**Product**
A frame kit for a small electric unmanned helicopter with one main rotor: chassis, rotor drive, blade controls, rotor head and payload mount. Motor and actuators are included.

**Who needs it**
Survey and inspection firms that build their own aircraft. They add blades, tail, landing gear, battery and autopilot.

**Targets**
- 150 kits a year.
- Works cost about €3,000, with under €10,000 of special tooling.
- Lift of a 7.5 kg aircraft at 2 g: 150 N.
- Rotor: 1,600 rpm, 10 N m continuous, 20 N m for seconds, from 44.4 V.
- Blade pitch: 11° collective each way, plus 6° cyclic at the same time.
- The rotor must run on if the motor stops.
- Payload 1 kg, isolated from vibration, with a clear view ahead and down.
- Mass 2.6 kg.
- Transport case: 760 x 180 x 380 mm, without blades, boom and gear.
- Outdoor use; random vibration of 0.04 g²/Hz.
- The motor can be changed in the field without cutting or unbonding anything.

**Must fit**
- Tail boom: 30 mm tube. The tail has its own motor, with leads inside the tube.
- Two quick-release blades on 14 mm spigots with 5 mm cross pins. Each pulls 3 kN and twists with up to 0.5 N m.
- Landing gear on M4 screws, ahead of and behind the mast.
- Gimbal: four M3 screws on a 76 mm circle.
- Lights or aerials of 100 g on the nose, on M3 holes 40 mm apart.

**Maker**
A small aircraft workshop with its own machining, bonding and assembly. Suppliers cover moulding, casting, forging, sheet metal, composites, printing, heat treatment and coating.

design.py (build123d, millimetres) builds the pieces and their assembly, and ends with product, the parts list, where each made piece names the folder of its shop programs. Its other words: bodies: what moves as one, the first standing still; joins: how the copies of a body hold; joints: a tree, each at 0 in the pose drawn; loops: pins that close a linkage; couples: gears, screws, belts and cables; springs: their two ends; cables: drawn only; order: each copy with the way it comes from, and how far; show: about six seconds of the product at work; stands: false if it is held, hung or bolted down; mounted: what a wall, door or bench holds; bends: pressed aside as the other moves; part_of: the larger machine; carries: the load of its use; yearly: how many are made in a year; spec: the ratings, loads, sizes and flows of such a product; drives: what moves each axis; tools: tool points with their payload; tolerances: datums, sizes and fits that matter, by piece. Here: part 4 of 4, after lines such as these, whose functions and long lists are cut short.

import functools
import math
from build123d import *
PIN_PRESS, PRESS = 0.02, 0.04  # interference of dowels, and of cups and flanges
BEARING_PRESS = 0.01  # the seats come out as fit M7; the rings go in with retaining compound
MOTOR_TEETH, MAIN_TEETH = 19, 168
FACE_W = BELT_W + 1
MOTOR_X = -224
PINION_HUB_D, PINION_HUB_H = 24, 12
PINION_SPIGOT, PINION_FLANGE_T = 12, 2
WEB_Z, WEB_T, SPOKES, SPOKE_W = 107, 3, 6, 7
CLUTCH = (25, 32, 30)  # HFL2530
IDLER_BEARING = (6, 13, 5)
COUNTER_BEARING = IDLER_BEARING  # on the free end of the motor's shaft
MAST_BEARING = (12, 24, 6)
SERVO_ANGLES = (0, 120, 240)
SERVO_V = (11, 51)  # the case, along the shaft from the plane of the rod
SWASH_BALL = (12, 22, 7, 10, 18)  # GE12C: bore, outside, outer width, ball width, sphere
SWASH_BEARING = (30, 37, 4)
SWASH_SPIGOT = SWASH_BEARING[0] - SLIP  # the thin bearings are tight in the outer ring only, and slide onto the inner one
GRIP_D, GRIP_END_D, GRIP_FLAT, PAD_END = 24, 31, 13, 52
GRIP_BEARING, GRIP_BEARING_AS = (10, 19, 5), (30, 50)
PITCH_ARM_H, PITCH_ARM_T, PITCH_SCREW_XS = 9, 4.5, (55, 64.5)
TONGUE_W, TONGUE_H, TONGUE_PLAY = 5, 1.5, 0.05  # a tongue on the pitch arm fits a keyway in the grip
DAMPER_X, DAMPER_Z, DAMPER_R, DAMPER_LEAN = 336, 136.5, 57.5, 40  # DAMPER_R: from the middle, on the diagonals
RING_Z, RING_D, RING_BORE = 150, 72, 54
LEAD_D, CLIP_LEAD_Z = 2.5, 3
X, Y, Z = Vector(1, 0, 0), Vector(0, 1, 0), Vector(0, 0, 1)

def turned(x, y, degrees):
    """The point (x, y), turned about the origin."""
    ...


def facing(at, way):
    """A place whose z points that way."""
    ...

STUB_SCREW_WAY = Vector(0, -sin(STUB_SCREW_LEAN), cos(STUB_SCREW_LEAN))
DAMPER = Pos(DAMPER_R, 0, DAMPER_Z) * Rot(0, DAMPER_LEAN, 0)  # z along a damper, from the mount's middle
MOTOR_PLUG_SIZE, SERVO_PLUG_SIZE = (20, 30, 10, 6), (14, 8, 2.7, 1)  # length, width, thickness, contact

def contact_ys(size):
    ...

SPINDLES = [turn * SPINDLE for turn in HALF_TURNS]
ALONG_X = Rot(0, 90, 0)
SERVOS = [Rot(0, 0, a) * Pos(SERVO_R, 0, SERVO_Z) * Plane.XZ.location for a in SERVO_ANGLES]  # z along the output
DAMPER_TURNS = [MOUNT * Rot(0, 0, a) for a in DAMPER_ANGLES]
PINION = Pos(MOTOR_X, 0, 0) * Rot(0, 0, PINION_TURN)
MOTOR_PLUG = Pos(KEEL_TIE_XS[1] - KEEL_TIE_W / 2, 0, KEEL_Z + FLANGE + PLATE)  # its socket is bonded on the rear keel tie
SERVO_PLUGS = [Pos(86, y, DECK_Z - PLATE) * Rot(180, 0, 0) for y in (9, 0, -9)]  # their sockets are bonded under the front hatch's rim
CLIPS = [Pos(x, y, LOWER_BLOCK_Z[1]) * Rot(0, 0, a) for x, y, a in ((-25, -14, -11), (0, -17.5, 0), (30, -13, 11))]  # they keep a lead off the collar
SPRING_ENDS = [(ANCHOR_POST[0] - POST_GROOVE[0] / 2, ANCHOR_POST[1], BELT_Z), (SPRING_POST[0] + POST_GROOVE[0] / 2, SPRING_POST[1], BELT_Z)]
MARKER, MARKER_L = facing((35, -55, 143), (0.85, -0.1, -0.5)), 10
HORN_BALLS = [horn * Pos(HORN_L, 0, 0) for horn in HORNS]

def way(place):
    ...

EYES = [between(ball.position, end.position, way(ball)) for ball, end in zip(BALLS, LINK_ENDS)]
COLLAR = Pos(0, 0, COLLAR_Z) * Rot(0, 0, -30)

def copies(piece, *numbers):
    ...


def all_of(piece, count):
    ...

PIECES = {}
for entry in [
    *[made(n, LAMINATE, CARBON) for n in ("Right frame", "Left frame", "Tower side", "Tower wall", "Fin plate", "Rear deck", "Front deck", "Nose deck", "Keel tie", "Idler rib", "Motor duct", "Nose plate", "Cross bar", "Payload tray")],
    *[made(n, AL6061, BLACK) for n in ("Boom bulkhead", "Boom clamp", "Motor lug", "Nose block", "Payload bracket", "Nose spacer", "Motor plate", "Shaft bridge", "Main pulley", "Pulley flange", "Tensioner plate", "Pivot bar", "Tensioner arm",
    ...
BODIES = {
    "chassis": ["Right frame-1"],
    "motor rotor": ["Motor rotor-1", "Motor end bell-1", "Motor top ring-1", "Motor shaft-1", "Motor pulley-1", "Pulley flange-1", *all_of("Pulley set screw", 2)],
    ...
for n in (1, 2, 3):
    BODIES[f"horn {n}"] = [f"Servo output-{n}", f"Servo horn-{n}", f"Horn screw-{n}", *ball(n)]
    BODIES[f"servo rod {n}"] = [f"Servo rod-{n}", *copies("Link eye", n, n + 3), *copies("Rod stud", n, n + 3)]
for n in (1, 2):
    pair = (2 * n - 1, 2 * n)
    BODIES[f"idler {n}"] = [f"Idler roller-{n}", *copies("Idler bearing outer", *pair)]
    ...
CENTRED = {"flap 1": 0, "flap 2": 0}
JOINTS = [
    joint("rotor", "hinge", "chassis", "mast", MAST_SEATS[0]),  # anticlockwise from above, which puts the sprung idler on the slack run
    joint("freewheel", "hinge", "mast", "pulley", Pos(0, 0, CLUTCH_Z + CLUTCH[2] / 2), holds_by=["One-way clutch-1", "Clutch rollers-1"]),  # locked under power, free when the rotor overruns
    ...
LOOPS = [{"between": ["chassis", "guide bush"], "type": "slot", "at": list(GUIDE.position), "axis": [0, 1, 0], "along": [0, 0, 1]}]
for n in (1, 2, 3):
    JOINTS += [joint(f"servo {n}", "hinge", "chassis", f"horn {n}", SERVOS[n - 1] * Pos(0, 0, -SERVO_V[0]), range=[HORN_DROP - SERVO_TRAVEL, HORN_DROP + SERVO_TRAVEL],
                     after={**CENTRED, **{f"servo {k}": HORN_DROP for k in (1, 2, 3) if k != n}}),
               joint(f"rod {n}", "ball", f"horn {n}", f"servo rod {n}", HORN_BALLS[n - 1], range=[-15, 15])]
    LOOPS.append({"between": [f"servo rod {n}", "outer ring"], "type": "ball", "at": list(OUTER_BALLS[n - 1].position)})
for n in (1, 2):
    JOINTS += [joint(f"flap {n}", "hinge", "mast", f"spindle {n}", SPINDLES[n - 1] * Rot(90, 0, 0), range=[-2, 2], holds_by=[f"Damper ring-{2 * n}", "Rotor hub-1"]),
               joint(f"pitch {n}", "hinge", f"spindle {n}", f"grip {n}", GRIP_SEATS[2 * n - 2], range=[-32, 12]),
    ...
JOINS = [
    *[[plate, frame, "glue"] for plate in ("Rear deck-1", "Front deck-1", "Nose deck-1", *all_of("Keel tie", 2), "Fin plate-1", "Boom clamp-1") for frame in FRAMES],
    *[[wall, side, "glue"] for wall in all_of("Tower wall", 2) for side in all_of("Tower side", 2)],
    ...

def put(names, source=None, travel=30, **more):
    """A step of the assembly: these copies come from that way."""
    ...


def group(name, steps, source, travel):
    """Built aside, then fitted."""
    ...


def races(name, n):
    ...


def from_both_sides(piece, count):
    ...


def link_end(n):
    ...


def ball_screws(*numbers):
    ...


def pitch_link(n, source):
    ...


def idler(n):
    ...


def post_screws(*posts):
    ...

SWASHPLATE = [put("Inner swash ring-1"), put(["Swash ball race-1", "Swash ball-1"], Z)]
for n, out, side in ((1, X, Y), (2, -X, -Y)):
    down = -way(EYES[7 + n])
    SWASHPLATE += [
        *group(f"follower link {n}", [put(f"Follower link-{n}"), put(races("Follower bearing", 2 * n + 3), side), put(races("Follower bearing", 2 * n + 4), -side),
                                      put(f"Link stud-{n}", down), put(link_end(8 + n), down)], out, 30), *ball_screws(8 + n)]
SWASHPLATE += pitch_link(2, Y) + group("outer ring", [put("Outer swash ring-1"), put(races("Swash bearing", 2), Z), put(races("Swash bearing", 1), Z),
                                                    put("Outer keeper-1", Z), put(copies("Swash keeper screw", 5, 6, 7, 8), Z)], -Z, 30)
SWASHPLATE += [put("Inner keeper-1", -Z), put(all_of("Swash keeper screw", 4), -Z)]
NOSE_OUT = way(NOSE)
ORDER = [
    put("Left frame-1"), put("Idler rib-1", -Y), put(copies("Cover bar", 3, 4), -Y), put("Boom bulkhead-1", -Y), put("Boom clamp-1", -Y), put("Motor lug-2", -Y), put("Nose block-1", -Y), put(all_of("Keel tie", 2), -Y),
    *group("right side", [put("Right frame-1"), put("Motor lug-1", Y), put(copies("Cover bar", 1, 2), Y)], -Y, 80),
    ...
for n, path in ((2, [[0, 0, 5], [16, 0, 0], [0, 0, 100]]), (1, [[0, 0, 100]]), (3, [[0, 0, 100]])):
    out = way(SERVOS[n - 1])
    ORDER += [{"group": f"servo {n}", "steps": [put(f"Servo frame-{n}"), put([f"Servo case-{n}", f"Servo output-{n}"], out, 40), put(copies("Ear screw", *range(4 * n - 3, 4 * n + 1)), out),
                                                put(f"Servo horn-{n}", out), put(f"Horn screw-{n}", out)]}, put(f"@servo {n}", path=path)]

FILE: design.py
ORDER += [
    put(all_of("Foot screw", 6), -Z), put(all_of("Servo plug", 3), -X, 9),
    put("Mast collar-1", Z, 100), put("Thrust spacer-1", -Z, 50),
    {"group": "main pulley", "steps": [put("Pulley hub-1"), put(["One-way clutch-1", "Clutch rollers-1"], Z), put("Main pulley-1", Z), put(all_of("Pulley screw", SPOKES), Z)]},
    put("@main pulley", path=[[0, 0, -3], [0, -140, 0]]),
    *group("sleeve", [put("Clutch sleeve-1"), put("Pulley washer-1", Z)], -Z, 50),
    put("Mast-1", Z, 150), put("Sleeve bolt-1", path=[[0, -22.5, 0], [0, 0, -30]]), put("Sleeve nut-1", path=[[0, 8, 0], [0, 0, -30]]),
    put("Collar screw-1", way(COLLAR * facing(Z, -Y))),
    *group("upper block", [put("Upper block-1"), put(races("Mast bearing", 2), Z), put("Swash guide-1", Z), put(all_of("Guide screw", 2), -Z)], Z, 120), put(all_of("Cage screw", 3), Z),
    *group("swashplate", SWASHPLATE, Z, 100),
    *idler(1),
    {"group": "bell crank", "steps": [put("Pivot sleeve-1"), put("Tensioner arm-1", -Z), put("@idler 1", Z), put("Post-3", Z), put("Tensioner arm-2", Z), *post_screws(1, 3),
                                      put("Pivot pin-1", Z, 50), put("Pivot bar-1", -Z), put("Pivot bar-2", Z)]},
    put("@bell crank", path=[[0, 21, 0], [0, 0, 5], [0, 11, 0], [0, 0, 65]]),  # through the rear hatch
    *group("tensioner plate", [put("Tensioner plate-1"), put("Post-4", -Y), *post_screws(4)], -Y, 30),
    put(all_of("Bar screw", 4) + all_of("Corner screw", 4) + ["Anchor screw-1"], -Y), put("Anchor nut-1", Y),
    *idler(2),
    {"group": "fixed idler", "steps": [put("Idler bracket-1"), put("@idler 2", -Y), *post_screws(2)]},
    put("@fixed idler", path=[[0, -10, 0], [0, 0, 60]]), put(all_of("Idler bracket screw", 2), Y),
    *group("bridge", [put("Shaft bridge-1"), put(races("Counter bearing", 1), -Z)], -Z, 70), put(all_of("Bridge screw", 2), -X),
    put("Belt-1", in_place="wound"),  # laid slack round the main pulley and between the idlers; the motor's pulley comes up into its loop
    *group("motor", [put(["Motor stator-1", "Motor windings-1", "Motor rotor-1", "Motor end bell-1", "Motor top ring-1", "Motor shaft-1"]), put("Motor plate-1", Z, 60), put(all_of("Motor screw", 4), Z),
                     *group("motor pulley", [put("Motor pulley-1"), put("Pulley flange-1", Z)], Z, 45),
                     put("Pulley set screw-1", way(PINION * facing(Z, X))), put("Pulley set screw-2", way(PINION * facing(Z, Y)))], -Z, 60),
    put(all_of("Motor plate screw", 4), -Z), put("Motor plug-1", -X, 12), put("Tension spring-1", in_place="opened"),
    put("Top deck-1", Z, 110), put(all_of("Deck screw", 2), Z), put("Guide bush-1", Y), put("Guide pin-1", Y), put("Lead marker-1", -Y),
]
for n in (1, 2, 3):
    ORDER += [{"group": f"servo rod {n}", "steps": [put(f"Servo rod-{n}"), *[put(names, -way(EYES[k - 1])) for k in (n, n + 3) for names in (f"Rod stud-{k}", link_end(k))]]},
              put(f"@servo rod {n}", path=[list(way(HORN_BALLS[n - 1]) * 0.5), [0, 0, 100], [*turned(30, 0, SERVO_ANGLES[n - 1]), 0]]), *ball_screws(n, n + 3)]
HEAD = [put("Rotor hub-1")]
for n, spindle in enumerate(SPINDLES, 1):
    level = X if n == 1 else -X
    out, pair = way(spindle * ALONG_X), (2 * n - 1, 2 * n)
    HEAD += group(f"grip {n}", [
        put(f"Grip-{n}"), put(f"Stop pin-{n}", out), put(races("Grip bearing", pair[0]), -out), put(races("Grip bearing", pair[1]), out, 45),
        *group(f"spindle {n}", [put(f"Spindle-{n}"), put(f"Flap bush-{n}", Y), *[put(f"Damper ring-{k}", in_place="opened") for k in pair]], -out, 40),
        put(f"Thrust shim-{n}", out, 40), put([f"Thrust {part}-{n}" for part in ("housing washer", "balls", "shaft washer")], out, 40), put(f"Spindle washer-{n}", out, 40), put(f"Spindle screw-{n}", out, 45),
        *group(f"stub {n}", [put(f"Blade stub-{n}"), put(f"Stub pin-{n}", way(spindle))], out, 30),
        *[put(f"Stub screw-{k}", way(spindle * facing(Z, STUB_SCREW_WAY * side))) for k, side in zip(pair, (1, -1))]], level, 40)
HEAD += [put(all_of("Flap bolt", 2), -Y), put(all_of("Flap nut", 2), Y)]
for n, out, side in ((1, X, Y), (2, -X, -Y)):
    HEAD += [*group(f"follower arm {n}", [put(f"Follower arm-{n}"), put(races("Follower bearing", 2 * n - 1), side, 10), put(races("Follower bearing", 2 * n), -side, 10)], out - Z, 30),
             put(f"Follower screw-{2 * n - 1}", side), put(f"Follower screw-{2 * n}", -side)]
ORDER += [*group("head", HEAD, Z, 60), put("Hub bolt-1", -Y), put("Hub nut-1", Y, 9), *pitch_link(1, -Y), put("Elbow screw-1", -Y), put("Elbow screw-2", Y)]
for n, side in ((1, -Y), (2, Y)):
    ORDER += [put(f"Pitch arm-{n}", side), put(copies("Pitch arm screw", 2 * n - 1, 2 * n), side), *ball_screws(10 + n)]
ORDER += [
    *group("nose plate", [put("Nose plate-1"), put(all_of("Nose spacer", 4), NOSE_OUT), put(all_of("Spacer screw", 4), -NOSE_OUT), put("Cross bar-1", NOSE_OUT), put(all_of("Cross bar screw", 2), NOSE_OUT)], NOSE_OUT, 30),
    put(all_of("Nose plate screw", 2), NOSE_OUT), put("Payload bracket-1", Y, 90), put(all_of("Bracket screw", 2), NOSE_OUT),
    *group("tray", [put("Payload tray-1"), put(all_of("Damper lug", 4), Z), put(all_of("Lug screw", 8), -Z), put(all_of("Lug nut", 8), Z, 4)], X, 40),
    put(all_of("Tray screw", 3), Z, 30), put("Cross bar-2", NOSE_OUT, 10), put(copies("Cross bar screw", 3, 4), NOSE_OUT, 9),
    *[put(f"Ball damper-{n}", way(turn * DAMPER)) for n, turn in enumerate(DAMPER_TURNS, 1)], put("Payload ring-1", Z),
    put(all_of("Payload cord", 2), Z, 55), put(all_of("Cord stop", 2), -Z, 10),
    put("Pulley cover-1", -Y, 50), put("Pulley cover-2", Y, 50), *from_both_sides("Cover screw", 8),
]


def lead(d, finish, *points):
    """A cable on the chassis, through (point, direction) pairs."""
    return {"d": d, "finish": finish, "through": [["chassis", list(Vector(at)), list(Vector(along).normalized())] for at, along in points]}


def plug_end(place, size, y=0):
    return (place * Pos(-size[0], y, size[2] / 2)).position


def servo_lead(n, *run):
    """Out of the servo's back, down it, and along the run to its plug."""
    back = lambda out, z: (SERVOS[n - 1] * Pos(0, z, -SERVO_V[1] - out)).position
    return lead(LEAD_D, "#8a7a66 plastic", (back(0, 31), -way(SERVOS[n - 1]) - 2 * Z), (back(1.6, 21), -Z), (back(1.6, 0), -Z), *run, (plug_end(SERVO_PLUGS[n - 1], SERVO_PLUG_SIZE), X))


def motor_lead(k, finish):
    """One phase: up through the motor plate to the plug, under the belt."""
    root = turned(26, 0, 11 * k)
    return lead(4, finish, ((MOTOR_X + root[0], root[1], 66.5), (1, 0, 0.55)), ((-181, 8 * k, 77), (1, 0.12 * k, 0.35)), (plug_end(MOTOR_PLUG, MOTOR_PLUG_SIZE, contact_ys(MOTOR_PLUG_SIZE)[k + 1]), X))


def seats(*features):
    """Fitted seats, each by its diameter and a point on its axis; a negative diameter is a spigot."""
    return {"features": [{"at": list(at), "d": abs(d), "size": "JS7" if d > 0 else "js7"} for d, at in features]}


def bearing_seat(size, *at):
    return size[1] - BEARING_PRESS, at


def fly(rotor, front, left, right, seconds):
    return {"move": {"rotor": rotor, "servo 1": front, "servo 2": left, "servo 3": right, **CENTRED}, "seconds": seconds, "steady": True}


product = {
    "name": "Unmanned helicopter frame kit",
    "yearly": 150,
    "part_of": "unmanned helicopter",
    "stands": False,
    "mounted": all_of("Gear insert", 8),  # on the buyer's landing gear; in flight it hangs from its rotor
    "pieces": PIECES,
    "bodies": BODIES,
    "joins": JOINS,
    "joints": JOINTS,
    "loops": LOOPS,
    "couples": [{"follows": "motor", "drive": "rotor", "between": ["Motor pulley-1", "Main pulley-1"], "belt": "Belt-1", "ratio": MAIN_TEETH / MOTOR_TEETH},
                *[{"follows": f"idler {n}", "drive": "rotor", "between": [f"Idler roller-{n}", "Main pulley-1"], "belt": "Belt-1", "crossed": True} for n in (1, 2)]],
    "bends": [*[[ring_, "Rotor hub-1"] for ring_ in all_of("Damper ring", 4)], ["Belt-1", "Idler roller-1"]],

    "springs": [{"copy": "Tension spring-1", "from": ["chassis", list(SPRING_ENDS[0])], "to": ["tensioner arm", list(SPRING_ENDS[1])]}],
    "drives": [
        {"joint": "rotor", "by": ["Motor stator-1", "Motor rotor-1"], "rated": 10, "peak": 20, "speed": 10800},
        *[{"joint": f"servo {n}", "by": [f"Servo case-{n}", f"Servo output-{n}"], "rated": 1.1, "peak": 3.2, "speed": 600} for n in (1, 2, 3)],
    ],
    "tools": [{"on": "Payload ring-1", "at": [DAMPER_X, 0, RING_Z], "payload_kg": 1}],
    # The kit has no battery, fuse or controller; the buyer's speed controller, regulator and autopilot are wired to its four sockets.
    # Power rail: 12-cell battery, 44.4 V, through a 160 A speed controller to the motor socket (150 A); three 4 mm leads (6 mm2) carry 52 A to the motor, 105 A for seconds.
    # The controller finds the motor's angle from its back voltage, so there is no encoder or brake; its throttle cut and failsafe stop the rotor.
    # Servo rail: 8.4 V, 12 A regulator to the three servo sockets (5 A each); a three-core lead carries plus, minus and the autopilot's pulse to each servo.
    # Each servo has its own driver and position encoder inside. The buyer's tail has its own motor, fed through the boom.
    "cables": [
        servo_lead(1, ((38, 51, 139), (1, -0.8, -0.5)), ((51, 32, 133), (0.45, -1, 0))),
        servo_lead(2, ((-52, -8, 134), (1, -0.3, -0.5)), *[((c * Pos(0, 0, CLIP_LEAD_Z)).position, Plane(c).x_dir) for c in CLIPS]),
        servo_lead(3, (MARKER.position, way(MARKER)), ((MARKER * Pos(0, 0, MARKER_L)).position, way(MARKER)), ((53.5, -50, 144), (0.2, 0.7, 0.8)), ((53, -36, 149), (0.1, 1, -0.2))),
        *[motor_lead(k, finish) for k, finish in ((-1, "black rubber"), (0, "#b01820 rubber"), (1, "black rubber"))],
    ],
    "carries": [{"on": ["Payload ring-1"], "newtons": 10}],
    "spec": {
        "grams": 2600,
        "volts": 44.4,
        "rpm": 1600,
        "use": "vehicle, outdoor",
        "g2_per_hz": 0.04,
        "loads": [{"on": "Rotor hub-1", "newtons": 150, "way": [0, 0, 1]},  # a 7.5 kg aircraft at 2 g
                  {"joint": "rotor", "newton_metres": 10}],
    },
    "tolerances": {
        "Lower block": seats(bearing_seat(MAST_BEARING, 0, 0, 3)),
        "Upper block": seats(bearing_seat(MAST_BEARING, 0, 0, 1)),
        "Shaft bridge": seats(bearing_seat(COUNTER_BEARING, 0, 0, 2.5)),
        "Idler roller": seats(*[bearing_seat(IDLER_BEARING, 0, 0, z) for z in (-6, 6)]),
        "Grip": seats(*[bearing_seat(GRIP_BEARING, a + 2.5, 0, 0) for a in GRIP_BEARING_AS]),
        "Pitch arm": {"features": [{"at": [sum(PITCH_SCREW_XS) / 2, TONGUE_H / 2 - GRIP_FLAT, side * (TONGUE_W - TONGUE_PLAY) / 2], "place": 0.02} for side in (-1, 1)]},
        "Outer swash ring": seats(bearing_seat(SWASH_BEARING, 0, 0, -12)),
        "Inner swash ring": seats((-SWASH_SPIGOT, (0, 0, -12)), bearing_seat(SWASH_BALL, 0, 0, 0)),
        "Pulley hub": seats((CLUTCH[1] - PRESS, (0, 0, CLUTCH[2] / 2))),
        "Motor pulley": seats((-PINION_SPIGOT - PRESS, (0, 0, PINION_HUB_H + FACE_W + 2))),
        "Pulley flange": seats((PINION_SPIGOT, (0, 0, 3))),
    },
    "order": ORDER,
    "show": [fly(90, 20, 20, 20, 0.8), fly(300, 43, 43, 43, 1), fly(540, 65, 34, 34, 1.2), fly(810, -2, -2, -2, 1.4), fly(1080, 20, 2, 39, 1.2), fly(1260, 0, 0, 0, 0.8)],
}
